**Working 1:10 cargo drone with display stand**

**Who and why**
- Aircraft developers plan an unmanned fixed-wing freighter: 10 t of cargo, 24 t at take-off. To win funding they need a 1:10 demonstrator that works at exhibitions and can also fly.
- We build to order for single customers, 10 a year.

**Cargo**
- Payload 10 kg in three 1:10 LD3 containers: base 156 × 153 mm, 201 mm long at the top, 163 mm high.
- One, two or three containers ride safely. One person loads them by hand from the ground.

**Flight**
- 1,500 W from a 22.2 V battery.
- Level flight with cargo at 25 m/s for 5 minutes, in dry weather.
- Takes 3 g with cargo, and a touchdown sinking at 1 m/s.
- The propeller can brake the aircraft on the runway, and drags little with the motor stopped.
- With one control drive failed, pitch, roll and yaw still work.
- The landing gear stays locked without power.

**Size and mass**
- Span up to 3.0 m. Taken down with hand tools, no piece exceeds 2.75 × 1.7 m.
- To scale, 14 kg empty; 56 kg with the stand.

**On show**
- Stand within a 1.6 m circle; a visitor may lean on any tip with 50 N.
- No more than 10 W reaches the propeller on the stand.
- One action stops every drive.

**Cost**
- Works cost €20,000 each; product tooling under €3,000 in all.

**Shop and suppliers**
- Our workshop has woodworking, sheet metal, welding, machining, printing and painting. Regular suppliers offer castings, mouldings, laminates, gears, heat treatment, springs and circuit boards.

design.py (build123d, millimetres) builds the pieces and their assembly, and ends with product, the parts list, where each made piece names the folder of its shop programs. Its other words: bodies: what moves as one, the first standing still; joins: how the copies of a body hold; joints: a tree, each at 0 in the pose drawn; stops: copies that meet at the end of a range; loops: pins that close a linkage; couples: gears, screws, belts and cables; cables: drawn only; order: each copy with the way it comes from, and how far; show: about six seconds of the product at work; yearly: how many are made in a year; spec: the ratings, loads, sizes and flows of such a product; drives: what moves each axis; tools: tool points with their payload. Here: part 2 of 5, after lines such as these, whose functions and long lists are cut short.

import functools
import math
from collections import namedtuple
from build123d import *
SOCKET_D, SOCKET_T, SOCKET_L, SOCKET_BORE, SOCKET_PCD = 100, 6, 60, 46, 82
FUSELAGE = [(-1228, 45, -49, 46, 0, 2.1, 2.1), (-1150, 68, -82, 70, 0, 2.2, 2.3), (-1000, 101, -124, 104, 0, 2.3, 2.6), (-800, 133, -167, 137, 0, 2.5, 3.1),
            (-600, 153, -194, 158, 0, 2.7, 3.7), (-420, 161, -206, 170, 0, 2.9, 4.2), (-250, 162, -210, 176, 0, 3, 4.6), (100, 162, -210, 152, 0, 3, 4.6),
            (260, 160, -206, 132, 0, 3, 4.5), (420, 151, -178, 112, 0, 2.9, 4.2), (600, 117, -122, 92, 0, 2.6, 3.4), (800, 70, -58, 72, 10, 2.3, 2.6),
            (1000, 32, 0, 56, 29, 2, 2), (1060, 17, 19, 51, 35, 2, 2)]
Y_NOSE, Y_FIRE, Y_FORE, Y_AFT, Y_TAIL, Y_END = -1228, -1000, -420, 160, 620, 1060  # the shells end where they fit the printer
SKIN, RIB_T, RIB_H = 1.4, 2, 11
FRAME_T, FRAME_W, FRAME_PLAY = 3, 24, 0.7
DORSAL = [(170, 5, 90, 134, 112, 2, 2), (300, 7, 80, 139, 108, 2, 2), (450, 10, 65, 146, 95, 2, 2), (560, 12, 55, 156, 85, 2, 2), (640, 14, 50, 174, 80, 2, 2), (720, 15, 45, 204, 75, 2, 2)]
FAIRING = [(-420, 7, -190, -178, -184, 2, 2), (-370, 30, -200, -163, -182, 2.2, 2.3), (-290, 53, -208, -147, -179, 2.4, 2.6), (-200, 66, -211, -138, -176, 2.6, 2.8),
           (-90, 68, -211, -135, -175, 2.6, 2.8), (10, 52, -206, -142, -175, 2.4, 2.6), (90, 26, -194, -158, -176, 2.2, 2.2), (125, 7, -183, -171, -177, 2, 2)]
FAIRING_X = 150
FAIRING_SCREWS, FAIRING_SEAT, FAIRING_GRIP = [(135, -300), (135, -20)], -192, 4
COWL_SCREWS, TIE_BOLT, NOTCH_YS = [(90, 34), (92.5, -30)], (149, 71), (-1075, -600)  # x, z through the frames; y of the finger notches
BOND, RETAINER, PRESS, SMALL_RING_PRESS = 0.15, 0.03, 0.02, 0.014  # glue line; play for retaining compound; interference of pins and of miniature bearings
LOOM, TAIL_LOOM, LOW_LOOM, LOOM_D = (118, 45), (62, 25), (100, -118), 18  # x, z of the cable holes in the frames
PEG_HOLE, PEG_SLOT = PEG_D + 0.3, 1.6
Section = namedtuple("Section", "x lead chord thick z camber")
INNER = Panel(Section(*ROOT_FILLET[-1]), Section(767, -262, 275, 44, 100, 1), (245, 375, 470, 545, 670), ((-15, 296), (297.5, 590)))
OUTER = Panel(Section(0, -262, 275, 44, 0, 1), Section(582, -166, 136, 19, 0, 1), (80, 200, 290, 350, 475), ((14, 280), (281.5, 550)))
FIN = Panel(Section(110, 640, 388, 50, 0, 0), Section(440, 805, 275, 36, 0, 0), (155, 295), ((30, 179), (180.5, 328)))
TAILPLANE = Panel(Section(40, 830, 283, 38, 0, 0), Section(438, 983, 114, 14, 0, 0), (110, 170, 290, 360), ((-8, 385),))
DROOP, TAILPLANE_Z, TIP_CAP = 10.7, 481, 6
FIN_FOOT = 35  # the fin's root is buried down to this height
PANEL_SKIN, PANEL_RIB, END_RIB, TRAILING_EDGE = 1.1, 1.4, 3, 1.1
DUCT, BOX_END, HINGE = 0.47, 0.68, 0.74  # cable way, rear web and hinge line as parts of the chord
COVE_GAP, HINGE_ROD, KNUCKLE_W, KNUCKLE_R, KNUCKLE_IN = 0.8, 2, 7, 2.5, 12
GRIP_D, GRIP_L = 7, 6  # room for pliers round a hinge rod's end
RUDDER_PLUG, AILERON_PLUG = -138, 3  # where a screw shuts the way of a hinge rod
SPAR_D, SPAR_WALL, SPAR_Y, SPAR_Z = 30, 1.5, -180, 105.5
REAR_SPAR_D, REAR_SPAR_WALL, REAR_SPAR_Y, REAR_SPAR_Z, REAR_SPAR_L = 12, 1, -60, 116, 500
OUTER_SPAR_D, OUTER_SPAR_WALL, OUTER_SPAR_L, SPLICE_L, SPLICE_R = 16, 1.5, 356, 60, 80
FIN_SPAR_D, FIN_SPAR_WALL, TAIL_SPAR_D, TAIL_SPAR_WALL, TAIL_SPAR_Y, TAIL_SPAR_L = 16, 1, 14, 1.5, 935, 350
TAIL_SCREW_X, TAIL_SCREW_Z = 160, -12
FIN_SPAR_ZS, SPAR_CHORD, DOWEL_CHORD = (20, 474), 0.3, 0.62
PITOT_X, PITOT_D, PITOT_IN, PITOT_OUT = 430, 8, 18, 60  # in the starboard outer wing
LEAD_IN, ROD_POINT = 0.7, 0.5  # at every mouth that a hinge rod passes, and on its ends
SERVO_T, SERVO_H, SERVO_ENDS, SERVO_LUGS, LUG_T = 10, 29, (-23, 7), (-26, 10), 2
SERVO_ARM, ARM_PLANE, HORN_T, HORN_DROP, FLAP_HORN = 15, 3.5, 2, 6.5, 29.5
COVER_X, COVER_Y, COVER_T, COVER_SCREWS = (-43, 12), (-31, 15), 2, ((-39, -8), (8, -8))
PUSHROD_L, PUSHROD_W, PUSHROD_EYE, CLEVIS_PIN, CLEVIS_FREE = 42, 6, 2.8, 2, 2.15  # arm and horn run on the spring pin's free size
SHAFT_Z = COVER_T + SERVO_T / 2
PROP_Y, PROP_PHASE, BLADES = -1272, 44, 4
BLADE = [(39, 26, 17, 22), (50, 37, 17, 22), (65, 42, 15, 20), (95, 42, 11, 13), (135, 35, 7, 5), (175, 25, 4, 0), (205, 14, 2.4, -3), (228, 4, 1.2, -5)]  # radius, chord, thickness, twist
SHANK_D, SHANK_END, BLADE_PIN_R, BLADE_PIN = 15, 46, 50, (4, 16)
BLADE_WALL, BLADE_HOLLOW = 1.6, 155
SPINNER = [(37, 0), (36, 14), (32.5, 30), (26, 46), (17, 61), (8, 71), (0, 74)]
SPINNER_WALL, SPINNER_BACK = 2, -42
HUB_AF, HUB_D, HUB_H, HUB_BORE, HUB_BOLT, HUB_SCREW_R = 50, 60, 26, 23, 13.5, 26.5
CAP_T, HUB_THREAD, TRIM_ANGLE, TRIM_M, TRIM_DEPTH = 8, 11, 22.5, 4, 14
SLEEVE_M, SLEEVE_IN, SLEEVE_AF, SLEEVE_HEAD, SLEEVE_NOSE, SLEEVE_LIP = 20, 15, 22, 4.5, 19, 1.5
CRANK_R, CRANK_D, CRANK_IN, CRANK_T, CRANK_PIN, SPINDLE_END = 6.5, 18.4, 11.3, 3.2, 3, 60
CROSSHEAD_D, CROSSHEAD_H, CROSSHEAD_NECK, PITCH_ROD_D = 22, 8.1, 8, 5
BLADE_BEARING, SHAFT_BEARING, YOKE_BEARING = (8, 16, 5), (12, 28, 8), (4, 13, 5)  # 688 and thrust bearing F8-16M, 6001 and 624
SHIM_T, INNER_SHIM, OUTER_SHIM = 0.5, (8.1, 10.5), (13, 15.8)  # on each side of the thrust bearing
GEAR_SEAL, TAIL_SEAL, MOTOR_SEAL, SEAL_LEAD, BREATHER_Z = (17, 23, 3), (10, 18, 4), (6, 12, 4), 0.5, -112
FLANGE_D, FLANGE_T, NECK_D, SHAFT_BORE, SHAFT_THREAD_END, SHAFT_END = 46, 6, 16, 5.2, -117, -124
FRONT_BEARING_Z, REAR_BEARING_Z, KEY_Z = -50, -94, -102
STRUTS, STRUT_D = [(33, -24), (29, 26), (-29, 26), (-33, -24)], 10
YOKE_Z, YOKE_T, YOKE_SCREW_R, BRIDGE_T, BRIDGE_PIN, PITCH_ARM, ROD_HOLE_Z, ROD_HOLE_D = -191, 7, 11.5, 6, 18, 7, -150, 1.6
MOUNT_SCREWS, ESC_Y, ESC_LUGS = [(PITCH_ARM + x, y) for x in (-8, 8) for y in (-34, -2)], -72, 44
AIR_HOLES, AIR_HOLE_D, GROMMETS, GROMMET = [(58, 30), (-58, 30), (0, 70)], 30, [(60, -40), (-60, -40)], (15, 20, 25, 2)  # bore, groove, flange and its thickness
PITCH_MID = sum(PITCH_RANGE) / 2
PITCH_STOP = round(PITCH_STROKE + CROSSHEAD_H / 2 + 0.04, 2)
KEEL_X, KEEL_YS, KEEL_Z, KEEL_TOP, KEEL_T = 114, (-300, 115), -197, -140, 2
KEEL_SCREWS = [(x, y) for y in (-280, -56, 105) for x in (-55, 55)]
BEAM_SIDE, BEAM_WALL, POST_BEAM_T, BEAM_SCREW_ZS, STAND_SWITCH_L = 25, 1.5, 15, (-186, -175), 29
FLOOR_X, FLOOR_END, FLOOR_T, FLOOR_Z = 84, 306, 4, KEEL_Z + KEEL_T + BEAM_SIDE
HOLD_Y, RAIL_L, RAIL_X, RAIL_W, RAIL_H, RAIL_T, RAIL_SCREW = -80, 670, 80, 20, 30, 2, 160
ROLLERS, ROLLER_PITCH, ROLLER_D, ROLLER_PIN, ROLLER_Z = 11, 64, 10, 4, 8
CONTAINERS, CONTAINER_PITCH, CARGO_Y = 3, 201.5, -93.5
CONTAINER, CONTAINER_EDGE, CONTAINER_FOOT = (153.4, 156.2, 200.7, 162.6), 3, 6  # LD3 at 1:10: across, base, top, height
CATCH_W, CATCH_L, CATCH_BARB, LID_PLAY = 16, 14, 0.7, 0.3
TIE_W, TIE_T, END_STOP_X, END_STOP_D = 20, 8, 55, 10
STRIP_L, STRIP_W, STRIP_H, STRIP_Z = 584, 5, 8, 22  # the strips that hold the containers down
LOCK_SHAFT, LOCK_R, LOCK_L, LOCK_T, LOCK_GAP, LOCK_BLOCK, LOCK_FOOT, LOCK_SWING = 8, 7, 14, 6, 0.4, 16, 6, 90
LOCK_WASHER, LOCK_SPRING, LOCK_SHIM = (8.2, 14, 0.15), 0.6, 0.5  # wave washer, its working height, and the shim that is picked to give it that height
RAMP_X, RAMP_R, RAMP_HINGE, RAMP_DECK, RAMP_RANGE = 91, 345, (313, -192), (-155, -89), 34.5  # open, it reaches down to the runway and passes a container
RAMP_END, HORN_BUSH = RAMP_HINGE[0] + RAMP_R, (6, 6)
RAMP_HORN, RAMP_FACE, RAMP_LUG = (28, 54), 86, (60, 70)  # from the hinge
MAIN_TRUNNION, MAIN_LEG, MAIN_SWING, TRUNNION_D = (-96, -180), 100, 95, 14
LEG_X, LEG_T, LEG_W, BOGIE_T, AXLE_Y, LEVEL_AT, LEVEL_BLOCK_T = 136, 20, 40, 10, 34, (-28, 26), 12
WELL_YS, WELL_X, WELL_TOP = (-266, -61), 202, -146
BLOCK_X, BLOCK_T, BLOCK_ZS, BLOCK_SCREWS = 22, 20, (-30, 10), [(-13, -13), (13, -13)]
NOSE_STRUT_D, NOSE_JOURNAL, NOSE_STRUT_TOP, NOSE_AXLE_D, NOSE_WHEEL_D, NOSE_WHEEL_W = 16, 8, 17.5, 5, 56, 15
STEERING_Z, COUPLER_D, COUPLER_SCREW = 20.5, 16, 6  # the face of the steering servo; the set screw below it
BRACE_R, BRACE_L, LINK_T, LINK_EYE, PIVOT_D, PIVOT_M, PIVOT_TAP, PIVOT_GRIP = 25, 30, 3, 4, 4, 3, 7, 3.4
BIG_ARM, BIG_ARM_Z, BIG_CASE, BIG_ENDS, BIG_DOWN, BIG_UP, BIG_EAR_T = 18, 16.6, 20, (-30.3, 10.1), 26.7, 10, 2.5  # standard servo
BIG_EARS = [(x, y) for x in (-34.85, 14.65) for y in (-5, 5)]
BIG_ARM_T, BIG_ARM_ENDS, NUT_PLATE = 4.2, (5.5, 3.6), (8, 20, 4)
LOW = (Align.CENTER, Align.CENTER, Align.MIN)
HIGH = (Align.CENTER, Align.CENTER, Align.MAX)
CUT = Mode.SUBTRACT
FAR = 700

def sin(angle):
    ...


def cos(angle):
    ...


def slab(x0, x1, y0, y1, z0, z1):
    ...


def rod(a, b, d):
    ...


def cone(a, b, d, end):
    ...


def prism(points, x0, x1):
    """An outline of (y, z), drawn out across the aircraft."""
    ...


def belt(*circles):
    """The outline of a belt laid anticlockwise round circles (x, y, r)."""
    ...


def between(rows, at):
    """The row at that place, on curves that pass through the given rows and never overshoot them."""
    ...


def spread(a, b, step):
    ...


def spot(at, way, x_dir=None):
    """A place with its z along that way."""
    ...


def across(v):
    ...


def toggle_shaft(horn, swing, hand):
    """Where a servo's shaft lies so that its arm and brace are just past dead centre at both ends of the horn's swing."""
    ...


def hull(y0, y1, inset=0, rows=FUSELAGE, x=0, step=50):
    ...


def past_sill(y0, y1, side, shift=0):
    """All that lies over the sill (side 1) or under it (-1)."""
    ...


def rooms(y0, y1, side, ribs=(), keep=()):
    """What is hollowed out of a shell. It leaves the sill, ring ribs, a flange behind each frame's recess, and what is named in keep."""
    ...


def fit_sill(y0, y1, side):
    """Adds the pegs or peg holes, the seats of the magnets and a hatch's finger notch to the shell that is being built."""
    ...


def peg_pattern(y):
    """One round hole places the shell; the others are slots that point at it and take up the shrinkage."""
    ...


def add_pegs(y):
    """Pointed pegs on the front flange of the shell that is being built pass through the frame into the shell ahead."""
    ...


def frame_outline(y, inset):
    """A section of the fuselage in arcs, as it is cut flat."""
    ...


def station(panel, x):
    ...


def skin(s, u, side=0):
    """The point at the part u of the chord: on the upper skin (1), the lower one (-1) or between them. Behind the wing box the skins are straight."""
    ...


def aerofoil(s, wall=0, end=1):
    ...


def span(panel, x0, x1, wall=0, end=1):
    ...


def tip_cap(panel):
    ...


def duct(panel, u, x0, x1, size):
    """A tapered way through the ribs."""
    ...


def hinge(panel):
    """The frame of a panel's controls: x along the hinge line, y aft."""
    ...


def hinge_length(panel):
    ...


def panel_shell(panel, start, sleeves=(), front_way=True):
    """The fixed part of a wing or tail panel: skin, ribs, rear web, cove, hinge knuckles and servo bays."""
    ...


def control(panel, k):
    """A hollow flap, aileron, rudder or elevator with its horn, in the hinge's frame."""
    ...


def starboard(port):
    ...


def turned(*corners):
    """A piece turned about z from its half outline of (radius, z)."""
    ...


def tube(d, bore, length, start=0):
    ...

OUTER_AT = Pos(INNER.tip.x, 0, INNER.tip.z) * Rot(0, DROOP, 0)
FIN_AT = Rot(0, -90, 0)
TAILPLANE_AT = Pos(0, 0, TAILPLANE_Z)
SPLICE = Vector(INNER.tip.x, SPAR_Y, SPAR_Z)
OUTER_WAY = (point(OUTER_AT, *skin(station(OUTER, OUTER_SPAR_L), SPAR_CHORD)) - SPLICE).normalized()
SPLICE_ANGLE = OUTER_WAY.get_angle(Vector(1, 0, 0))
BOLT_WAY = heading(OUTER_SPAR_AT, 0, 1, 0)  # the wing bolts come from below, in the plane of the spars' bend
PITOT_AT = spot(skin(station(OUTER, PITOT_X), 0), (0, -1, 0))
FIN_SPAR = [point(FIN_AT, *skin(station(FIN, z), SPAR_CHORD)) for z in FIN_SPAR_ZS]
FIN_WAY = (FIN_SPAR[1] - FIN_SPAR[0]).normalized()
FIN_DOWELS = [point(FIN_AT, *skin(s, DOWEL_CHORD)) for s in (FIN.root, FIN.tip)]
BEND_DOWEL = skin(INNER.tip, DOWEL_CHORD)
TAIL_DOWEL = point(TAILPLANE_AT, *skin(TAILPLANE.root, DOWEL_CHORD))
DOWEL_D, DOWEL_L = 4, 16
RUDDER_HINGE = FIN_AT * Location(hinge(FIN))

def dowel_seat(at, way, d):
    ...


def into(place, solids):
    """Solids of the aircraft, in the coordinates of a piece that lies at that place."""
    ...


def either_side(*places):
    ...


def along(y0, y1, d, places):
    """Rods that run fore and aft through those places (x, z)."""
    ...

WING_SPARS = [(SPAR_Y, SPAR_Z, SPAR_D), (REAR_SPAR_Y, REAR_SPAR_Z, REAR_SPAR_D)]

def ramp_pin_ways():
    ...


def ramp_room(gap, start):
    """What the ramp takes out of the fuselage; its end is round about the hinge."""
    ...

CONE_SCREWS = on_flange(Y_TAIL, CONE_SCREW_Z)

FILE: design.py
def make_ramp():
    y, z = RAMP_HINGE
    top = [(y - 10, RAMP_DECK[0]), (y, RAMP_DECK[0]), (RAMP_END, RAMP_DECK[1])]
    deck = prism(top + [(u, v - RIB_T) for u, v in top[::-1]], -FAR, FAR)
    webs = [prism([(u, v - 1) for u, v in top] + [(RAMP_END, -FAR), (y - 10, -FAR)], x, x + RIB_T) for x in (-RAMP_X + 0.5, -1, RAMP_X - 0.5 - RIB_T)]
    horn = (y + RAMP_HORN[0], z + RAMP_HORN[1])
    with BuildPart() as part:
        add(hull(Y_AFT, RAMP_END))
        add(ramp_room(0, y - 1), mode=Mode.INTERSECT)
        add([hull(y - 5, RAMP_END - 1, SKIN).cut(deck, *webs), *ramp_pin_ways()], mode=CUT)
        for x in (x for side in (1, -1) for x in (side * (RAMP_LUG[0] - 3.4), side * (RAMP_LUG[1] + 3.4))):
            with BuildSketch(Plane.YZ.offset(x)):
                add(Face(belt((y, z, 4.5), (y + 22, z - 1, 2), (y + 6, RAMP_DECK[0] - 2.5, 2))))
                with Locations(RAMP_HINGE):
                    Circle(DOWEL_D / 2 + 0.3, mode=CUT)
            extrude(amount=3, both=True)
        with BuildSketch(Plane.YZ.offset(RAMP_FACE)):
            add(Face(belt((*horn, 6), (horn[0] - 16, RAMP_DECK[0] - 0.5, 1), (horn[0] + 20, RAMP_DECK[0] + 6.5, 1))))
            with Locations(horn):
                Circle(HORN_BUSH[0] / 2 + 0.1, mode=CUT)
        extrude(amount=-HORN_BUSH[1])
    return part.part


def dorsal(y0, y1, inset=0):
    return hull(y0, y1, inset, DORSAL, step=40)


def make_aft_deck():
    with BuildPart() as part:
        add(hull(Y_AFT, Y_TAIL))
        add(dorsal(DORSAL[0][0], Y_TAIL))
        add(past_sill(Y_AFT, Y_TAIL, -1), mode=CUT)
        add(rooms(Y_AFT, Y_TAIL, 1, (420,)), mode=CUT)
        add(dorsal(430, Y_TAIL - 6, SKIN), mode=CUT)
        fit_sill(Y_AFT, Y_TAIL, 1)
    return part.part


def make_tail_cone():
    top = FIN.root.x
    sleeves = [rod(FIN_SPAR[0] - FIN_WAY * 120, FIN_SPAR[1], FIN_SPAR_D + 4), dowel_seat(FIN_DOWELS[0], FIN_WAY, DOWEL_D + 4)]
    guide = lambda *steps: [RUDDER_HINGE * rod((a, 0, 0), (b, 0, 0), d) for a, b, d in steps]  # the rudder's rod goes in from below
    sleeves += guide((RUDDER_PLUG - 15, RUDDER_PLUG + 5, 10), (RUDDER_PLUG, 0, 7))
    with BuildPart() as part:
        add(hull(Y_TAIL, Y_END, step=30))
        add((FIN_AT * span(FIN, FIN_FOOT, top)).cut(slab(-FAR, FAR, 0, Y_TAIL + 5, -FAR, FAR)))
        add(dorsal(Y_TAIL, DORSAL[-1][0]).cut(slab(-FAR, FAR, 0, Y_END, top, FAR)))
        add(rooms(Y_TAIL, Y_END, 0, (), sleeves + along(Y_TAIL, Y_TAIL + 13, 8, CONE_SCREWS[:1])), mode=CUT)
        add(along(Y_TAIL, Y_TAIL + 11, 2.3, CONE_SCREWS[:1]), mode=CUT)
        add_pegs(Y_TAIL)
        add((FIN_AT * span(FIN, FIN_FOOT + 10, top - END_RIB, SKIN, BOX_END)).cut(*sleeves, slab(-FAR, FAR, 0, Y_TAIL + 12, -FAR, FAR)), mode=CUT)
        add([rod(*FIN_SPAR, FIN_SPAR_D + 2 * BOND), dowel_seat(FIN_DOWELS[0], FIN_WAY, DOWEL_D + 0.1), FIN_AT * duct(FIN, DUCT, top - 6, top + 1, 0.55)], mode=CUT)
        add(rod(FIN_SPAR[0] + Vector(-15, 2, 5), FIN_SPAR[0] + Vector(15, 2, 5), 6), mode=CUT)  # lets the powder out
        add(rod((0, Y_END - 6, FUSELAGE[-1][4]), (0, Y_END + 1, FUSELAGE[-1][4]), 14), mode=CUT)  # vent and drain
        add([ramp_room(1, FLOOR_END), *guide((RUDDER_PLUG - 15, RUDDER_PLUG, 6.5), (RUDDER_PLUG - 1, RUDDER_PLUG + 15, 2.3), (RUDDER_PLUG + 14, 2, 4))], mode=CUT)
    return part.part


@functools.cache
def make_gear_fairing_port():
    y0, y1 = FAIRING[0][0], FAIRING[-1][0]
    with BuildPart() as part:
        add(hull(y0, y1, 0, FAIRING, FAIRING_X, 30))
        add(hull(y0 + 20, y1 - 15, SKIN + 0.2, FAIRING, FAIRING_X, 30).cut(*(rod((*at, -FAR), (*at, FAIRING_SEAT), 11) for at in FAIRING_SCREWS)), mode=CUT)
        add([rod((*at, -FAR), (*at, top), d) for at in FAIRING_SCREWS for top, d in ((FAIRING_SEAT - FAIRING_GRIP, 6.5), (FAIRING_SEAT + 1, 3.4))], mode=CUT)
        add(hull(y0 - 10, y1 + 10, -BOND), mode=CUT)
        add(slab(0, WELL_X, *WELL_YS, -FAR, MAIN_TRUNNION[1]), mode=CUT)  # the wheels lie flush in an open well
    return part.part


def make_gear_fairing_starboard():
    return starboard(make_gear_fairing_port())


def make_firewall():
    with BuildPart() as part:
        with BuildSketch():
            add(frame_outline(Y_FIRE, SKIN + FRAME_PLAY))
            for places, d in ((AIR_HOLES, AIR_HOLE_D), (GROMMETS, GROMMET[1]), (STRUTS, 4.5), (MOUNT_SCREWS + either_side(*COWL_SCREWS), 3.4)):
                with Locations(*places):
                    Circle(d / 2, mode=CUT)
        extrude(amount=FRAME_T)
        with Locations(*either_side((ESC_LUGS, ESC_Y))):
            Hole(3 / 2)
    return part.part


def make_cargo_barrier():
    with BuildPart() as part:
        with BuildSketch():
            add(frame_outline(Y_FORE, SKIN + FRAME_PLAY))
            with Locations(*either_side(LOOM, LOW_LOOM)):
                Circle(LOOM_D / 2, mode=CUT)
            with Locations(*either_side(TIE_BOLT)):
                Circle(3.4 / 2, mode=CUT)
            add(peg_pattern(Y_FORE), mode=CUT)
            with GridLocations(96, 88, 2, 3):
                RectangleRounded(72, 64, 16, mode=CUT)
        extrude(amount=FRAME_T)
    return part.part


def ring_frame(y, loom, floor, foot=-FAR, screws=()):
    with BuildPart() as part:
        with BuildSketch():
            add(frame_outline(y, SKIN + FRAME_PLAY))
            with BuildSketch(mode=CUT):
                add(frame_outline(y, FRAME_W))
                with Locations((0, floor)):
                    Rectangle(FAR, FAR, align=(Align.CENTER, Align.MAX), mode=CUT)
                with Locations(*[(side * (loom[0] + 10), loom[1]) for side in (1, -1)]):
                    SlotCenterToCenter(20, LOOM_D + 14, mode=CUT)
            with Locations(*either_side(loom)):
                Circle(LOOM_D / 2, mode=CUT)
            add(peg_pattern(y), mode=CUT)
            for screw_at in screws:
                with Locations(screw_at):
                    Circle(PEG_HOLE / 2, mode=CUT)
            with Locations((0, foot)):
                Rectangle(FAR, FAR, align=(Align.CENTER, Align.MAX), mode=CUT)
        extrude(amount=FRAME_T)
    return part.part


def make_hold_frame():
    return ring_frame(Y_AFT, LOOM, FLOOR_Z)


def make_tail_frame():
    """It arches over the ramp."""
    return ring_frame(Y_TAIL, TAIL_LOOM, -60, -84, CONE_SCREWS)


# Keel and hold

MAIN_HORN = (-BRACE_R, 0)
MAIN_SERVO = toggle_shaft(MAIN_HORN, MAIN_SWING, -1)
MAIN_SERVO_AT = spot((KEEL_X, MAIN_TRUNNION[0] + MAIN_SERVO[0], MAIN_TRUNNION[1] + MAIN_SERVO[1]), (1, 0, 0), (0, 1, 0))
LEVEL_PIVOT = (MAIN_TRUNNION[0] + LEVEL_AT[0], MAIN_TRUNNION[1] + LEVEL_AT[1])
KEEL_WINDOWS = [(-190, 150, 60), (-105, 110, 56)]  # y, width, length


def make_keel():
    with BuildPart() as part:
        with BuildSketch(Plane.XZ.offset(-KEEL_YS[0])):
            with Locations((0, KEEL_Z + FAR / 2)):
                RectangleRounded(2 * KEEL_X, FAR, 2 * KEEL_T)
                RectangleRounded(2 * (KEEL_X - KEEL_T), FAR - 2 * KEEL_T, KEEL_T, mode=CUT)
            with Locations((0, KEEL_TOP + FAR / 2)):
                Rectangle(FAR, FAR, mode=CUT)
        extrude(amount=KEEL_YS[0] - KEEL_YS[1])
        with BuildSketch(Plane.YZ):
            with Locations(MAIN_TRUNNION):
                Circle((TRUNNION_D + RETAINER) / 2)
            with Locations(LEVEL_PIVOT, *BEAM_SCREWS):
                Circle(4.4 / 2)
            with Locations(tuple(MAIN_SERVO_AT.position)[1:]):
                with Locations((sum(BIG_ENDS) / 2, 0)):
                    Rectangle(BIG_ENDS[1] - BIG_ENDS[0] + 0.5, BIG_CASE + 0.5)
                with Locations(*BIG_EARS):
                    Circle(3.4 / 2)
        extrude(amount=FAR, both=True, mode=CUT)
        with BuildSketch(Plane.XY.offset(KEEL_Z)):
            with PolarLocations(SOCKET_PCD / 2, 4, 45):
                Circle(5.5 / 2)
            with Locations((0, -SOCKET_X)):  # for the stand switch
                Circle(5.5 / 2)
            with Locations(*KEEL_SCREWS):
                Circle(3.4 / 2)
            for y, width, length in KEEL_WINDOWS:
                with Locations((0, y)):
                    RectangleRounded(width, length, 15)
        extrude(amount=KEEL_T, mode=CUT)
    return part.part


def make_servo_nut_plate():
    with BuildPart() as part:
        with BuildSketch():
            RectangleRounded(*NUT_PLATE[:2], 1)
            with Locations(*[(0, y) for _, y in BIG_EARS[:2]]):
                Circle(3 / 2, mode=CUT)
        extrude(amount=NUT_PLATE[2])
    return part.part


BEAM_L, RAIL_SCREW_X, SOCKET_X = 2 * (KEEL_X - 2 * KEEL_T) - 1, RAIL_X - RAIL_W / 2 - 1, SOCKET_PCD / 2 * cos(45)
BEAM_Z, BEAM_SCREWS, BEAM_TAP = FLOOR_Z - BEAM_SIDE / 2, [(way * SOCKET_X, z) for way in (-1, 1) for z in BEAM_SCREW_ZS], 12


def make_floor_beam():
    with BuildPart() as part:
        with BuildSketch(Plane.YZ):
            Rectangle(BEAM_SIDE, BEAM_SIDE)
            Rectangle(BEAM_SIDE - 2 * BEAM_WALL, BEAM_SIDE - 2 * BEAM_WALL, mode=CUT)
        extrude(amount=BEAM_L / 2, both=True)
        add([rod((x, 0, 0), (x, 0, BEAM_SIDE), 2.3) for x in (RAIL_SCREW_X, -RAIL_SCREW_X)], mode=CUT)
    return part.part


def make_post_beam():
    """Two of them, screwed to the keel's walls, take the post's moment; y points up. The socket is screwed to them from below, and stays on the post."""
    half = KEEL_X - KEEL_T
    with BuildPart() as part:
        with BuildSketch() as outline:
            Rectangle(2 * half, BEAM_SIDE)
            chamfer(outline.vertices().group_by(Axis.Y)[0], KEEL_T + 1)
        extrude(amount=POST_BEAM_T / 2, both=True)
        add([rod((x, -BEAM_SIDE, 0), (x, BEAM_SIDE, 0), 5) for x in (-SOCKET_X, 0, SOCKET_X)], mode=CUT)
        add([rod((side * half, z - BEAM_Z, 0), (side * (half - BEAM_TAP), z - BEAM_Z, 0), 4) for side in (1, -1) for z in BEAM_SCREW_ZS], mode=CUT)
    return part.part


RAIL_SCREWS = [(side * RAIL_SCREW_X, HOLD_Y + way * RAIL_SCREW) for way in (-1, 1) for side in (1, -1)]


def make_cargo_floor():
    start = Y_FORE + FRAME_T / 2
    with BuildPart() as part:
        with BuildSketch():
            with Locations((0, (start + FLOOR_END) / 2)):
                Rectangle(2 * FLOOR_X, FLOOR_END - start)
            with Locations(*RAIL_SCREWS):
                Circle(3.4 / 2, mode=CUT)
            with Locations((0, HOLD_Y)):
                with GridLocations(0, CONTAINER_PITCH, 1, CONTAINERS):
                    RectangleRounded(76, 120, 20, mode=CUT)
        extrude(amount=FLOOR_T)
    return part.part


ROLLER_YS = [(k - (ROLLERS - 1) / 2) * ROLLER_PITCH for k in range(ROLLERS)]
CONTAINER_YS = [CARGO_Y + (k - (CONTAINERS - 1) / 2) * CONTAINER_PITCH for k in range(CONTAINERS)]
TIE_HALF, TIE_Z, TIE_SCREWS, TIE_TAP = RAIL_X - RAIL_T, RAIL_T + TIE_T / 2, (-TIE_W / 4, TIE_W / 4), 8
TIE_Y = HOLD_Y - CONTAINER_YS[0] + (CONTAINER[1] + END_STOP_D) / 2 + 0.2
ROLLER_TOP = ROLLER_Z + ROLLER_D / 2
LOCK_YS = [y + CONTAINER[1] / 2 + LOCK_GAP + LOCK_T / 2 for y in CONTAINER_YS]
LOCK_BLOCK_YS = [y + (LOCK_T + LOCK_BLOCK) / 2 for y in LOCK_YS]
LEVER_Y = LOCK_YS[-1] + LOCK_T + LOCK_BLOCK + LOCK_SHIM + LOCK_SPRING
STRIP_SCREWS = [way * (y - HOLD_Y) for way in (-1, 1) for y in LOCK_BLOCK_YS]


def make_roller_rail():
    """An angle along x; its foot points to +y."""
    with BuildPart() as part:
        with BuildSketch(Plane.YZ):
            Rectangle(RAIL_W, RAIL_T, align=Align.MIN)
            Rectangle(RAIL_T, RAIL_H, align=Align.MIN)
        extrude(amount=RAIL_L / 2, both=True)
        with BuildSketch(Plane.XZ):
            with Locations(*[(y, ROLLER_Z) for y in ROLLER_YS]):
                Circle(ROLLER_PIN / 2)
            with Locations(*[(way * TIE_Y + y, TIE_Z) for way in (1, -1) for y in TIE_SCREWS], *[(y, STRIP_Z) for y in STRIP_SCREWS]):
                Circle(3.4 / 2)
        extrude(amount=-RAIL_T, mode=CUT)
        with Locations(*[(way * RAIL_SCREW, RAIL_X - RAIL_SCREW_X) for way in (1, -1)]):
            Hole(3.4 / 2)
    return part.part


def make_rail_strip():
    """It runs in the containers' grooves and holds them down; its ends lead them in."""
    x, z = STRIP_L / 2, STRIP_H / 2
    with BuildPart() as part:
        with BuildSketch(Plane.XZ):
            Polygon((z - x, -z), (x - z, -z), (x + z, z), (-x - z, z), align=None)
            with Locations(*[(y, 0) for y in STRIP_SCREWS]):
                Circle(3 / 2, mode=CUT)
        extrude(amount=STRIP_W / 2, both=True)
    return part.part


def make_rail_tie():
    """The heads of two screws in the front one stop the first container."""
    with BuildPart() as part:
        Box(2 * TIE_HALF, TIE_W, TIE_T)
        with GridLocations(2 * END_STOP_X, 0, 2, 1):
            Hole(6 / 2)
        add([rod((side * TIE_HALF, y, 0), (side * (TIE_HALF - TIE_TAP), y, 0), 3) for side in (1, -1) for y in TIE_SCREWS], mode=CUT)
    return part.part


def hexagon_on(shank, flats, start, high):
    """A turned shank with a hexagon on top."""
    with BuildPart() as part:
        add(turned(*shank))
        with BuildSketch(Plane.XY.offset(start)):
            RegularPolygon(flats / 2, 6, major_radius=False)
        extrude(amount=high)
    return part.part


def make_cargo_lock():
    """One lies behind each container, on the rail's edge. A fourth is the lever, which meets the rail when the others stand upright."""
    with BuildPart() as part:
        with BuildSketch():
            with Locations((LOCK_L / 2, 0)):
                SlotCenterToCenter(LOCK_L, 2 * LOCK_R)
            Circle(LOCK_SHAFT / 2 + 0.05, mode=CUT)
        extrude(amount=LOCK_T / 2, both=True)
        add(rod((0, -LOCK_R, 0), (0, LOCK_R, 0), 2), mode=CUT)
    return part.part


LOCK_PINS = [y - LOCK_YS[0] for y in (*LOCK_YS, LEVER_Y)]


def make_lock_shaft():
    with BuildPart() as part:
        add(tube(LOCK_SHAFT, 0, round(LOCK_PINS[-1] + 2 * LOCK_T), -LOCK_T))
        add([rod((0, -LOCK_R, z), (0, LOCK_R, z), 2) for z in LOCK_PINS], mode=CUT)
    return part.part


LOCK_SCREW_Z = STRIP_Z - RAIL_H - LOCK_R


def make_lock_bearing():
    """It sits on the edge of the starboard rail, and takes the push of the lock ahead of it."""
    y = LOCK_BLOCK / 2
    with BuildPart() as part:
        add([slab(-LOCK_R, LOCK_R, -y, y, LOCK_SCREW_Z - 6, LOCK_R), slab(0, LOCK_R + RAIL_T, -y, y, -LOCK_R, LOCK_R)])
        add([rod((0, -y, 0), (0, y, 0), LOCK_SHAFT + 0.3), *(cone((0, way * y, 0), (0, way * (y - 1), 0), LOCK_SHAFT + 2, LOCK_SHAFT) for way in (1, -1))], mode=CUT)
        with Locations(spot((-LOCK_R, 0, LOCK_SCREW_Z), (-1, 0, 0))):
            CounterBoreHole(3.4 / 2, 7 / 2, 2 * LOCK_R - LOCK_FOOT)
    return part.part


ROLLER_HALF, ROLLER_END, ROLLER_PIN_R = RAIL_X - RAIL_T - 0.4, RAIL_X + 1, ROLLER_PIN / 2 - 0.08


def make_cargo_roller():
    half = [(ROLLER_D / 2, ROLLER_HALF), (ROLLER_PIN_R, ROLLER_HALF), (ROLLER_PIN_R, ROLLER_END - 0.4), (ROLLER_PIN_R - 0.4, ROLLER_END), (0, ROLLER_END)]
    return turned(*half, *[(r, -z) for r, z in half[::-1]])


CONTAINER_MID = (CONTAINER[1] - CONTAINER[2]) / 2


def make_container():
    wide, base, top, high = CONTAINER
    low, upper = (STRIP_Z - ROLLER_TOP + way * (STRIP_H / 2 + 1) for way in (-1, 1))
    edges = lambda depth, z0, z1: [slab(side * (wide / 2 - depth), side * wide, -top, top, z0, z1) for side in (1, -1)]
    outline = [(-base / 2, 0), (base / 2, 0), (base / 2, high), (base / 2 - top, high), (base / 2 - top, top - base + CONTAINER_FOOT), (-base / 2, CONTAINER_FOOT)]
    inside = [(y - math.copysign(SKIN, y), z + SKIN * (1 if z in (0, high) else 0.4)) for y, z in outline]
    with BuildPart() as part:
        add(prism(outline, -wide / 2, wide / 2))
        fillet(part.edges().group_by(Axis.Z)[0].filter_by(Axis.X), CONTAINER_EDGE)
        add(prism(inside, SKIN - wide / 2, wide / 2 - SKIN).cut(*edges(STRIP_W + SKIN, 0, upper + SKIN)), mode=CUT)
        add([slab(-wide / 2, wide / 2, way * (base / 2 - 1), way * (base / 2 - CONTAINER_FOOT), 1, low) for way in (1, -1)])
        add(edges(STRIP_W, low, upper), mode=CUT)
        with Locations((0, CONTAINER_MID, high - CATCH_L + 0.1)):
            Box(wide, CATCH_W + 2, 6, align=HIGH, mode=CUT)
    return part.part


def make_container_lid():
    """Its two catches are pressed in through the container's windows."""
    x, y = (side / 2 - SKIN - LID_PLAY for side in CONTAINER[::2])
    catch = [(x - SKIN, 0), (x - SKIN, -CATCH_L - 4), (x - 0.4, -CATCH_L - 4), (x + LID_PLAY + CATCH_BARB, -CATCH_L - 1), (x + LID_PLAY + CATCH_BARB, -CATCH_L), (x, -CATCH_L), (x, 0)]
    with BuildPart() as part:
        Box(CONTAINER[0], CONTAINER[2], SKIN, align=LOW)
        with GridLocations(0, 2 * y - SKIN, 1, 2):
            Box(2 * x, SKIN, 4, align=HIGH)
        with BuildSketch(Plane.XZ):
            Polygon(*catch, align=None)
            mirror(about=Plane.YZ)
        extrude(amount=CATCH_W / 2, both=True)
    return part.part


# Wing

def make_main_spar():
    with BuildPart() as part:
        add(tube(SPAR_D, SPAR_D - 2 * SPAR_WALL, 2 * SPAR_END, -SPAR_END))
        add([rod((-SPAR_D, 0, z), (SPAR_D, 0, z), 4.5) for z in (WING_SCREW_X, -WING_SCREW_X)], mode=CUT)
    return part.part


def make_rear_spar():
    return tube(REAR_SPAR_D, REAR_SPAR_D - 2 * REAR_SPAR_WALL, REAR_SPAR_L, -REAR_SPAR_L / 2)


SPLICE_BACK = SPLICE_R * math.tan(math.radians(SPLICE_ANGLE / 2))  # half the length of the bend
BUSH_R, BUSH_NOSE, WING_SCREW_X, WING_SCREW_HOLE = SPAR_D / 2 - SPAR_WALL - 0.1, 4, SPLICE.X - SPLICE_BACK - SPLICE_L / 2, 4.3
SPAR_END = WING_SCREW_X + SPLICE_L / 2 - BUSH_NOSE


def make_splice_bush():
    """Its collar stops on the main spar and leads that through the ribs. The outer spar plugs in, and a bolt passes through all three into its far wall.
    The bolt is in while the glue of the bush and of the outer spar cures."""
    bore, collar, r = OUTER_SPAR_D / 2 + 0.1, SPLICE_L - BUSH_NOSE, SPAR_D / 2
    with BuildPart() as part:
        add(turned((bore, 0), (BUSH_R - 0.5, 0), (BUSH_R, 0.5), (BUSH_R, collar), (r, collar), (r, collar + 1), (r - 2, SPLICE_L), (bore + 0.5, SPLICE_L), (bore, SPLICE_L - 0.5)))
        add([rod((0, 0, SPLICE_L / 2), (way * SPAR_D, 0, SPLICE_L / 2), d) for way, d in ((1, WING_SCREW_HOLE), (-1, 4))], mode=CUT)
    return part.part


def make_outer_spar():
    """Along x up to the wing's bend at the origin, then toward +y."""
    way = Vector(cos(SPLICE_ANGLE), sin(SPLICE_ANGLE))
    start = -SPLICE_BACK - SPLICE_L
    with BuildPart() as part:
        with BuildLine() as path:
            Line((start, 0), (-SPLICE_BACK, 0))
            JernArc((-SPLICE_BACK, 0), (1, 0), SPLICE_R, SPLICE_ANGLE)
            Line(way * SPLICE_BACK, way * OUTER_SPAR_L)
        with BuildSketch(Plane.YZ.offset(start)):
            Circle(OUTER_SPAR_D / 2)
            Circle(OUTER_SPAR_D / 2 - OUTER_SPAR_WALL, mode=CUT)
        sweep(path=path.line)
        add(rod((start + SPLICE_L / 2, -SPAR_D, 0), (start + SPLICE_L / 2, SPAR_D, 0), WING_SCREW_HOLE), mode=CUT)
    return part.part


@functools.cache
def make_inner_wing_port():
    root, tip = INNER.root.x, INNER.tip.x
    sleeves = [rod((x - 26, SPAR_Y, SPAR_Z), (x + 15, SPAR_Y, SPAR_Z), SPAR_D + 3) for x in (root, tip)] + [dowel_seat(BEND_DOWEL, (1, 0, 0), DOWEL_D + 4)]
    with BuildPart() as part:
        add(panel_shell(INNER, root, sleeves))
        add([rod((0, y, z), (tip + 1, y, z), d + 2 * BOND) & slab(0, end, -FAR, FAR, -FAR, FAR) for (y, z, d), end in zip(WING_SPARS, (tip + 1, REAR_SPAR_L / 2 + 2))], mode=CUT)
        add([dowel_seat(BEND_DOWEL, (1, 0, 0), DOWEL_D + 0.1), *(cone((root, y, z), (root + 1, y, z), d + 2, d) for y, z, d in WING_SPARS)], mode=CUT)
        with BuildSketch(Plane((WING_SCREW_X, SPAR_Y, SPAR_Z), x_dir=(1, 0, 0), z_dir=BOLT_WAY)):  # the way to the bolt allows for the shell's shrinkage
            SlotOverall(15, 9)
        extrude(amount=SPAR_D, mode=CUT)
    return part.part


@functools.cache
def make_outer_wing_port():
    sleeves = into(OUTER_AT, [rod(SPLICE - OUTER_WAY * 5, SPLICE + OUTER_WAY * 40, OUTER_SPAR_D + 5), dowel_seat(BEND_DOWEL, (1, 0, 0), DOWEL_D + 4)])
    holes = [rod(SPLICE - OUTER_WAY * 5, SPLICE + OUTER_WAY * (OUTER_SPAR_L + 2), OUTER_SPAR_D + 2 * BOND), rod(SPLICE - OUTER_WAY * 5, SPLICE + OUTER_WAY * SPLICE_BACK, OUTER_SPAR_D + 2.4)]
    with BuildPart() as part:
        add(panel_shell(OUTER, -8, sleeves))
        add(tip_cap(OUTER))
        add(into(OUTER_AT, [slab(0, INNER.tip.x, -FAR, FAR, -FAR, FAR), *holes, dowel_seat(BEND_DOWEL, (1, 0, 0), DOWEL_D + 0.3)]), mode=CUT)
    return part.part


def root_control(panel, gap):
    """A panel's first control, cut off parallel to the root."""
    with BuildPart() as part:
        add(control(panel, 0))
        add(into(Location(hinge(panel)), [slab(0, panel.root.x + gap, -FAR, 2 * FAR, -FAR, FAR)]), mode=CUT)
        if panel is TAILPLANE:
            add(rod((-GRIP_L, 0, 0), (gap + GRIP_L, 0, 0), GRIP_D), mode=CUT)
    return part.part


@functools.cache
def make_inner_flap_port():
    return root_control(INNER, 4)


@functools.cache
def make_outer_flap_port():
    return control(INNER, 1)


@functools.cache
def make_inner_aileron_port():
    return control(OUTER, 0)


@functools.cache
def make_outer_aileron_port():
    return control(OUTER, 1)


def make_inner_wing_starboard():
    return starboard(make_inner_wing_port())


def make_outer_wing_starboard():
    with BuildPart() as part:
        add(make_outer_wing_port())
        add((PITOT_AT * rod((0, 0, 0), (0, 0, 4 - PITOT_IN), PITOT_D + 4)) & span(OUTER, PITOT_X - 20, PITOT_X + 20, PANEL_SKIN / 2, BOX_END))
        add(PITOT_AT * rod((0, 0, 5), (0, 0, -PITOT_IN), PITOT_D + 2 * BOND), mode=CUT)
    return starboard(part.part)


def make_inner_flap_starboard():
    return starboard(make_inner_flap_port())


def make_outer_flap_starboard():
    return starboard(make_outer_flap_port())


def make_inner_aileron_starboard():
    return starboard(make_inner_aileron_port())


def make_outer_aileron_starboard():
    return starboard(make_outer_aileron_port())


def hinge_rod_ends(panel):
    """A rod lies free in its bore; a blind end, a screw or the next piece shuts each end."""
    start = {FIN: RUDDER_PLUG + 7, OUTER: AILERON_PLUG + 7}.get(panel, 0.7)
    return start, hinge_length(panel) + ROD_POINT if panel is INNER else panel.controls[-1][1] + 6


def hinge_rod(panel):
    a, b = hinge_rod_ends(panel)
    r, c = HINGE_ROD / 2, ROD_POINT
    return turned((0, 0), (r - c, 0), (r, c), (r, b - a - c), (r - c, b - a), (0, b - a))


def make_flap_hinge_rod():
    return hinge_rod(INNER)


def make_aileron_hinge_rod():
    return hinge_rod(OUTER)


def make_elevator_hinge_rod():
    return hinge_rod(TAILPLANE)


def make_rudder_hinge_rod():
    return hinge_rod(FIN)


# Tail. The fin and its rudders are built mirrored, so that their servos open to starboard

def make_fin():
    sleeves = into(FIN_AT, [dowel_seat(at, FIN_WAY, DOWEL_D + 4) for at in FIN_DOWELS] + [rod(FIN_SPAR[0], FIN_SPAR[0] + FIN_WAY * 120, FIN_SPAR_D + 4)])
    holes = [rod(*FIN_SPAR, FIN_SPAR_D + 2 * BOND), *(dowel_seat(at, FIN_WAY, DOWEL_D + 0.1) for at in FIN_DOWELS)]
    with BuildPart() as part:
        add(panel_shell(FIN, FIN.root.x, sleeves, front_way=False))
        add((FIN_AT.inverse() * dorsal(Y_TAIL, DORSAL[-1][0]).cut(slab(-FAR, FAR, 0, Y_END, -FAR, FIN.root.x))).cut(span(FIN, 100, 220, PANEL_SKIN / 2, BOX_END)))
        add(into(FIN_AT, holes), mode=CUT)
        mirror(about=Plane.YZ, mode=Mode.REPLACE)
    return part.part


def make_lower_rudder():
    return starboard(control(FIN, 0))


def make_upper_rudder():
    return starboard(control(FIN, 1))

def make_fin_cap():
    x, low = TAILPLANE.root.x, FIN.tip.x
    middle = lambda half, *inner: TAILPLANE_AT * Solid.make_loft([aerofoil(station(TAILPLANE, abs(at))._replace(x=at), *inner) for at in (-half, 0, half)], ruled=True)
    seats = [(FIN_SPAR[0], FIN_SPAR[1] + FIN_WAY, FIN_SPAR_D), ((-FAR, TAIL_SPAR_Y, TAILPLANE_Z), (FAR, TAIL_SPAR_Y, TAILPLANE_Z), TAIL_SPAR_D)]
    dowels = [(FIN_DOWELS[1], FIN_WAY), (TAIL_DOWEL, (1, 0, 0)), (across(TAIL_DOWEL), (1, 0, 0))]
    sleeves = [rod(a, b + (FIN_WAY * 40 if d == FIN_SPAR_D else Vector()), d + 4) for a, b, d in ((a, Vector(b), d) for a, b, d in seats)] + [dowel_seat(*dowel, DOWEL_D + 4) for dowel in dowels]
    with BuildPart() as part:
        add(middle(x))
        add(FIN_AT * span(FIN, low, TAILPLANE_Z))
        add(middle(x - END_RIB, SKIN, 0.9).cut(*sleeves), mode=CUT)
        add((FIN_AT * span(FIN, low + END_RIB, TAILPLANE_Z - 4, SKIN, 0.9)).cut(*sleeves), mode=CUT)
        add([rod(a, b, d + 2 * BOND) for a, b, d in seats] + [dowel_seat(*dowel, DOWEL_D + 0.1) for dowel in dowels], mode=CUT)
        way = TAILPLANE_AT * duct(TAILPLANE, DUCT, x - 6, x + 1, 0.55)
        add([way, way.mirror(Plane.YZ), FIN_AT * duct(FIN, DUCT, low - 1, low + 6, 0.55)], mode=CUT)
    return part.part


@functools.cache
def make_tailplane_port():
    dowel = skin(TAILPLANE.root, DOWEL_CHORD)
    sleeves = [rod((0, TAIL_SPAR_Y, 0), (TAILPLANE.root.x + 15, TAIL_SPAR_Y, 0), TAIL_SPAR_D + 4), dowel_seat(dowel, (1, 0, 0), DOWEL_D + 4)]
    upward = lambda top, d: rod((TAIL_SCREW_X, TAIL_SPAR_Y, -FAR), (TAIL_SCREW_X, TAIL_SPAR_Y, top), d)
    with BuildPart() as part:
        add(panel_shell(TAILPLANE, TAILPLANE.root.x, [*sleeves, upward(-TAIL_SPAR_D / 4, 10)], front_way=False))
        add([upward(TAIL_SCREW_Z, 6.5), upward(0, 2.3)], mode=CUT)
        add(tip_cap(TAILPLANE))
        add([rod((0, TAIL_SPAR_Y, 0), (TAIL_SPAR_L / 2 + 2, TAIL_SPAR_Y, 0), TAIL_SPAR_D + 2 * BOND), dowel_seat(dowel, (1, 0, 0), DOWEL_D + 0.3)], mode=CUT)
    return part.part


@functools.cache
def make_elevator_port():
    return root_control(TAILPLANE, 1.5)


def make_tailplane_starboard():
    return starboard(make_tailplane_port())


def make_elevator_starboard():
    return starboard(make_elevator_port())


FIN_SPAR_L = math.floor((FIN_SPAR[1] - FIN_SPAR[0]).length)


def make_fin_spar():
    return tube(FIN_SPAR_D, FIN_SPAR_D - 2 * FIN_SPAR_WALL, FIN_SPAR_L)


def make_tail_spar():
    """Each tailplane slides on it and is kept by a screw from below."""
    with BuildPart() as part:
        add(tube(TAIL_SPAR_D, TAIL_SPAR_D - 2 * TAIL_SPAR_WALL, TAIL_SPAR_L, -TAIL_SPAR_L / 2))
        add([rod((0, 0, z), (0, -TAIL_SPAR_D, z), 2.3) for z in (TAIL_SCREW_X, -TAIL_SCREW_X)], mode=CUT)
    return part.part


# Servo drives

SERVO_IN_BAY = spot((-ARM_PLANE, 0, SHAFT_Z), (1, 0, 0), (0, 1, 0))
LUG_X = -ARM_PLANE - SERVO_H / 2


def add_servo_seat():
    """Two bosses under the lugs of a wing servo, in a bay's frame."""
    add([rod((LUG_X, y, 1), (LUG_X, y, SHAFT_Z - LUG_T / 2), 5.4) for y in SERVO_LUGS])
    add([rod((LUG_X, y, 1), (LUG_X, y, SHAFT_Z), 1.7) for y in SERVO_LUGS], mode=CUT)


@functools.cache
def make_servo_cover_port():
    with BuildPart() as part:
        with BuildSketch():
            with Locations((sum(COVER_X) / 2, sum(COVER_Y) / 2)):
                RectangleRounded(COVER_X[1] - COVER_X[0], COVER_Y[1] - COVER_Y[0], 1)
            SlotOverall(26, HORN_T + 1.4, rotation=90, mode=CUT)
            with Locations(*COVER_SCREWS):
                Circle(2.5 / 2, mode=CUT)
        extrude(amount=COVER_T)
        add_servo_seat()
    return part.part


def make_servo_cover_starboard():
    return starboard(make_servo_cover_port())


def make_pushrod():
    with BuildPart() as part:
        with BuildSketch():
            with Locations((PUSHROD_L / 2, 0)):
                SlotCenterToCenter(PUSHROD_L, 2 * PUSHROD_EYE)
            with Locations((0, 0), (PUSHROD_L, 0)):
                Circle((CLEVIS_PIN - 0.05) / 2, mode=CUT)  # then drilled to the pin's size
        extrude(amount=PUSHROD_W / 2, both=True)
        with Locations((0, 0, 0), (PUSHROD_L, 0, 0)):
            Box(14, 10, HORN_T + 0.5, mode=CUT)
        with Locations((PUSHROD_L / 2, 0, PUSHROD_W / 2), (PUSHROD_L / 2, 0, -PUSHROD_W / 2)):
            Box(PUSHROD_L - 22, 10, 2.4, mode=CUT)
    return part.part


def make_wing_servo():
    with BuildPart() as part:
        with Locations((sum(SERVO_ENDS) / 2, 0, 0)):
            Box(SERVO_ENDS[1] - SERVO_ENDS[0], SERVO_T, SERVO_H, align=HIGH)
        with BuildSketch(Plane.XZ):
            with Locations((sum(SERVO_LUGS) / 2, -SERVO_H / 2)):
                SlotCenterToCenter(SERVO_LUGS[1] - SERVO_LUGS[0], 5.6)
            with Locations(*[(x, -SERVO_H / 2) for x in SERVO_LUGS]):
                Circle(2.4 / 2, mode=CUT)
        extrude(amount=LUG_T / 2, both=True)
        Hole(5.1 / 2, 4)
    return part.part


def make_wing_servo_arm():
    with BuildPart() as part:
        add(tube(5, 0, 8, -3.5))  # 25-tooth spline
        with BuildSketch(Plane.XY.offset(ARM_PLANE)):
            add(Face(belt((0, 0, 3.6), (SERVO_ARM, 0, 2.4))))
            with Locations((SERVO_ARM, 0)):
                Circle((CLEVIS_FREE + 0.05) / 2, mode=CUT)
        extrude(amount=HORN_T / 2, both=True)
    return part.part


COUPLER_END = STEERING_Z - BLOCK_ZS[1] - 1.1


def make_steering_servo_output():
    """The spline and its coupler for an 8 mm shaft, drawn as one"""
    r, bore, floor = COUPLER_D / 2, NOSE_JOURNAL / 2, STEERING_Z - NOSE_STRUT_TOP - 0.5
    with BuildPart() as part:
        add(turned((0, -3.5), (2.5, -3.5), (2.5, 0.3), (r, 0.3), (r, COUPLER_END), (bore, COUPLER_END), (bore, floor), (0, floor)))
        add(rod((0, 0, COUPLER_SCREW), (0, r, COUPLER_SCREW), 4), mode=CUT)
    return part.part


def make_gear_servo():
    with BuildPart() as part:
        with BuildSketch(Plane.XY.offset(-BIG_DOWN)):
            with Locations((sum(BIG_ENDS) / 2, 0)):
                RectangleRounded(BIG_ENDS[1] - BIG_ENDS[0], BIG_CASE, 1)
        extrude(amount=BIG_DOWN + BIG_UP)
        with BuildSketch():
            with Locations((sum(BIG_ENDS) / 2, 0)):
                RectangleRounded(54.5, BIG_CASE, 1.6)
            with Locations(*BIG_EARS):
                Circle(3.4 / 2, mode=CUT)  # the bore of the eyelets in its 4.4 mm holes
        extrude(amount=BIG_EAR_T)
        with Locations((0, 0, BIG_UP)):
            Cylinder(13 / 2, 1.6, align=LOW)
            Hole(6 / 2, 4)
    return part.part


def make_gear_servo_arm():
    with BuildPart() as part:
        add(tube(5.9, 0, 8, BIG_UP - 3.5))  # 25-tooth spline
        with BuildSketch(Plane.XY.offset(BIG_ARM_Z)):
            add(Face(belt((0, 0, BIG_ARM_ENDS[0]), (BIG_ARM, 0, BIG_ARM_ENDS[1]))))
            with Locations((PITCH_ARM, 0), (BIG_ARM, 0)):
                Circle(PIVOT_M / 2, mode=CUT)
        extrude(amount=-BIG_ARM_T)
    return part.part


# Propeller. A blade and its spindle lie along x, with the chord of zero pitch along y

SLEEVE_FLOOR = SLEEVE_IN + 3 * BLADE_BEARING[2] + 2 * SHIM_T
SLEEVE_END = SLEEVE_FLOOR + SLEEVE_LIP
BLADE_PIN_AT = Pos(BLADE_PIN_R, 0, 0) * Rot(BLADE[1][3], 0, 0)  # square to the chord there


def make_blade():
    def section(r, wall=0):
        _, chord, thick, twist = between(BLADE, r)
        return Rot(180 + twist, 0, 0) * aerofoil(Section(r, 1.25 * wall - 0.4 * chord, chord * (BOX_END if wall else 1), thick - 2 * wall, 0, -0.5))

    start = SLEEVE_END + 0.3
    with BuildPart() as part:
        add(Solid.make_loft([section(r) for r in spread(BLADE[0][0], BLADE[-1][0], 12)]))
        add(rod((start, 0, 0), (SHANK_END, 0, 0), SHANK_D))
        add(Solid.make_loft([section(r, BLADE_WALL) for r in spread(SPINDLE_END + 0.5, BLADE_HOLLOW, 12)]), mode=CUT)  # eases the pull on the bearings
        add([rod((0, 0, 0), (SPINDLE_END + 1, 0, 0), BLADE_BEARING[0] + 0.1), BLADE_PIN_AT * rod((0, 0, -20), (0, 0, 20), BLADE_PIN[0] + 0.2)], mode=CUT)
    return part.part


CRANK = (CRANK_R * cos(PITCH_MID), -CRANK_R * sin(PITCH_MID))  # square to the shaft at half pitch


def make_blade_spindle():
    """It slides in the two radial bearings, so the thrust bearing between them takes all of the blade's pull, 0.9 kN."""
    r, seat, disc, collar = BLADE_BEARING[0] / 2 - 0.05, BLADE_BEARING[0] / 2 - 0.005, CRANK_IN + CRANK_T, CRANK_R - CRANK_PIN / 2 - 0.1  # the seat is g6
    with BuildPart() as part:
        with BuildSketch():
            Polygon((CRANK_IN, 0), (SPINDLE_END, 0), (SPINDLE_END, r - 0.4), (SPINDLE_END - 0.4, r), (SLEEVE_FLOOR + 0.5, r), (SLEEVE_FLOOR, seat), (SLEEVE_IN, seat), (SLEEVE_IN, collar), (disc, collar),
                    (disc, CRANK_D / 2), (CRANK_IN, CRANK_D / 2), align=None)
        revolve(axis=Axis.X)
        add([rod((0, *CRANK), (disc, *CRANK), CRANK_PIN - PRESS), BLADE_PIN_AT * rod((0, 0, -5), (0, 0, 5), BLADE_PIN[0] - PRESS)], mode=CUT)
    return part.part


def make_blade_sleeve():
    """Along z from the shaft's axis; M20 x 1 under its hexagon."""
    seat, bore, r = HUB_AF / 2, (BLADE_BEARING[1] - SMALL_RING_PRESS) / 2, SLEEVE_M / 2
    with BuildPart() as part:
        add(turned((bore + 0.3, SLEEVE_IN), (r - 0.6, SLEEVE_IN), (r, SLEEVE_IN + 0.6), (r, seat - 2), (r - 0.8, seat - 2), (r - 0.8, seat), (bore, seat), (bore, SLEEVE_IN + 0.3)))
        with BuildSketch(Plane.XY.offset(seat)):
            RegularPolygon(SLEEVE_AF / 2, 6, major_radius=False)
        extrude(amount=SLEEVE_HEAD)
        add(rod((0, 0, seat), (0, 0, SLEEVE_END), SLEEVE_NOSE))
        add([rod((0, 0, 0), (0, 0, SLEEVE_FLOOR), 2 * bore), rod((0, 0, 0), (0, 0, SLEEVE_END), OUTER_SHIM[0])], mode=CUT)
    return part.part


def make_thrust_washer(bore_play, outside_play, thick):
    """A half of the thrust bearing; the balls are drawn with the shaft's washer"""
    return tube(BLADE_BEARING[1] - outside_play, BLADE_BEARING[0] + bore_play, thick)


def make_hub():
    with BuildPart() as part:
        with BuildSketch():
            Rectangle(HUB_AF, HUB_AF)
            Circle(HUB_D / 2, mode=Mode.INTERSECT)
            Circle(HUB_BORE / 2, mode=CUT)
            with GridLocations(2 * HUB_BOLT, 2 * HUB_BOLT, 2, 2):
                Circle(4.5 / 2, mode=CUT)
            with PolarLocations(HUB_SCREW_R, 4, 45):
                Circle(3 / 2, mode=CUT)
        extrude(amount=HUB_H / 2, both=True)
        for turn in ((90, 0, 0), (0, 90, 0)):
            Cylinder((SLEEVE_M - 1) / 2, HUB_D, rotation=turn, mode=CUT)
        with PolarLocations(0, BLADES):
            with Locations(spot((HUB_AF / 2, 0, 0), (1, 0, 0))):
                Hole(SLEEVE_M / 2, HUB_THREAD)
    return part.part


SPIGOT_R, CAP_TOP, CAP_SCREW_Z, CAP_SCREW_DEPTH = HUB_BORE / 2 - 0.02, HUB_H / 2 + CAP_T, HUB_H / 2 + CAP_T / 2, 10


def make_hub_cap():
    """Its spigot is the feathering stop. The blades are matched to 0.1 g, and four screws in its rim trim the propeller to 5 g mm."""
    with BuildPart() as part:
        add(turned((0, PITCH_STOP), (SPIGOT_R - 0.5, PITCH_STOP), (SPIGOT_R, PITCH_STOP + 0.5), (SPIGOT_R, HUB_H / 2), (HUB_D / 2, HUB_H / 2), (HUB_D / 2, CAP_TOP - 1), (HUB_D / 2 - 1, CAP_TOP), (0, CAP_TOP)))
        with GridLocations(2 * HUB_BOLT, 2 * HUB_BOLT, 2, 2):
            Hole(4.5 / 2)
        add([Rot(0, 0, 90 * k) * rod((HUB_D / 2 - CAP_SCREW_DEPTH, 0, CAP_SCREW_Z), (HUB_D, 0, CAP_SCREW_Z), 3) for k in range(BLADES)], mode=CUT)
        add([Rot(0, 0, 90 * k + TRIM_ANGLE) * rod((HUB_D / 2 - TRIM_DEPTH, 0, CAP_SCREW_Z), (HUB_D, 0, CAP_SCREW_Z), TRIM_M) for k in range(BLADES)], mode=CUT)
    return part.part


CROSSHEAD_GROOVE = CRANK_PIN + 0.1


def make_crosshead():
    half = [(2, CROSSHEAD_H / 2), (CROSSHEAD_D / 2, CROSSHEAD_H / 2), (CROSSHEAD_D / 2, CROSSHEAD_GROOVE / 2), (CROSSHEAD_NECK / 2, CROSSHEAD_GROOVE / 2)]
    return turned(*half, *[(r, -z) for r, z in half[::-1]])


ROD_FRONT, ROD_SEAT, ROD_THREAD = -CROSSHEAD_H / 2, YOKE_Z + YOKE_BEARING[2], 7.5
ROD_END = YOKE_Z - ROD_THREAD


def make_pitch_rod():
    """M4 at both ends; a pin through the cross hole holds it while they are tightened."""
    r, tip = PITCH_ROD_D / 2, ROD_FRONT + ROD_THREAD
    with BuildPart() as part:
        add(turned((0, ROD_END), (1.6, ROD_END), (2, ROD_END + 0.4), (2, ROD_SEAT), (r, ROD_SEAT), (r, ROD_FRONT), (1.5, ROD_FRONT), (1.5, ROD_FRONT + 1.5), (2, ROD_FRONT + 1.5), (2, tip - 0.4), (1.6, tip), (0, tip)))
        add(rod((0, -r, ROD_HOLE_Z), (0, r, ROD_HOLE_Z), ROD_HOLE_D), mode=CUT)
    return part.part


FLANGE_Z, NECK_Z = -HUB_H / 2 - FLANGE_T, FRONT_BEARING_Z + SHAFT_BEARING[2]
KEY = (3, 10, 1.8)  # DIN 6885: width, length, depth in the shaft


def make_propeller_shaft():
    """Its spigot is the reverse stop; M12 x 1 behind the gear. Its tail runs out through a seal, so that its bore stays dry."""
    r, bore, tail = SHAFT_BEARING[0] / 2, SHAFT_BORE / 2, TAIL_SEAL[0] / 2
    with BuildPart() as part:
        add(turned((bore, SHAFT_END), (tail - SEAL_LEAD, SHAFT_END), (tail, SHAFT_END + 1.2), (tail, SHAFT_THREAD_END), (r - 0.6, SHAFT_THREAD_END), (r, SHAFT_THREAD_END + 0.6),
                   (r, NECK_Z), (NECK_D / 2, NECK_Z), (NECK_D / 2, FLANGE_Z - 2), (NECK_D / 2 + 2, FLANGE_Z), (FLANGE_D / 2, FLANGE_Z),
                   (FLANGE_D / 2, -HUB_H / 2), (SPIGOT_R, -HUB_H / 2), (SPIGOT_R, -PITCH_STOP - 0.5), (SPIGOT_R - 0.5, -PITCH_STOP), (bore, -PITCH_STOP)))
        with GridLocations(2 * HUB_BOLT, 2 * HUB_BOLT, 2, 2):
            Hole(4 / 2)
        with BuildSketch(Plane.YZ.offset(r - KEY[2])):
            with Locations((0, KEY_Z)):
                SlotOverall(KEY[1], KEY[0], rotation=90)
        extrude(amount=r, mode=CUT)
    return part.part


SPINNER_SEAT = 35  # radius of the faces of the spinner's screws


def blade_cut_outs():
    return [rod((-50, 0, 0), (50, 0, 0), SHANK_D + 2), rod((0, -50, 0), (0, 50, 0), SHANK_D + 2)]


def make_spinner():
    inside = [(r - SPINNER_WALL - z / 100, z) for r, z in SPINNER[:-2]] + [(0, SPINNER[-1][1] - 3)]
    with BuildPart() as part:
        with BuildSketch(Plane.XZ):
            with BuildLine():
                Spline(*SPINNER, tangents=((0, 1), (-1, 0)))
                Line(SPINNER[-1], inside[-1])
                Spline(*inside, tangents=((0, 1), (-1, 0)))
                Line(inside[0], SPINNER[0])
            make_face()
        revolve(axis=Axis.Z)
        add(tube(2 * SPINNER_SEAT - 1.6, HUB_D + 0.4, CAP_T, HUB_H / 2))
        add(blade_cut_outs(), mode=CUT)
        with PolarLocations(0, BLADES):
            with Locations(spot((SPINNER_SEAT, 0, CAP_SCREW_Z), (1, 0, 0))):
                CounterSinkHole(3.4 / 2, 6.9 / 2, 6, 90)
                Cylinder(6.9 / 2, 3, align=LOW, mode=CUT)
    return part.part


def make_spinner_skirt():
    r, web = SPINNER[0][0], -HUB_H / 2
    inner, hole = r - SPINNER_WALL, FLANGE_D / 2 + 0.3
    with BuildPart() as part:
        add(turned((r, 0), (inner, 0), (inner, web), (hole, web), (hole, web - SPINNER_WALL), (inner, web - SPINNER_WALL), (inner, SPINNER_BACK), (r, SPINNER_BACK)))
        add(blade_cut_outs(), mode=CUT)
        with PolarLocations(HUB_SCREW_R, 4, 45):
            Hole(3.4 / 2)
    return part.part


# The pinion dips in 5 ml of ISO VG 68 oil, filled at the breather. Three lip seals keep it in; the motor plate and all screws into the case go on with flange sealant.
# The propeller is governed at 81 Hz, about twice the modes of the struts and firewall (30 and 42 Hz), and is run up through those without a stay.

HOUSING_NOSE = NECK_Z + 2
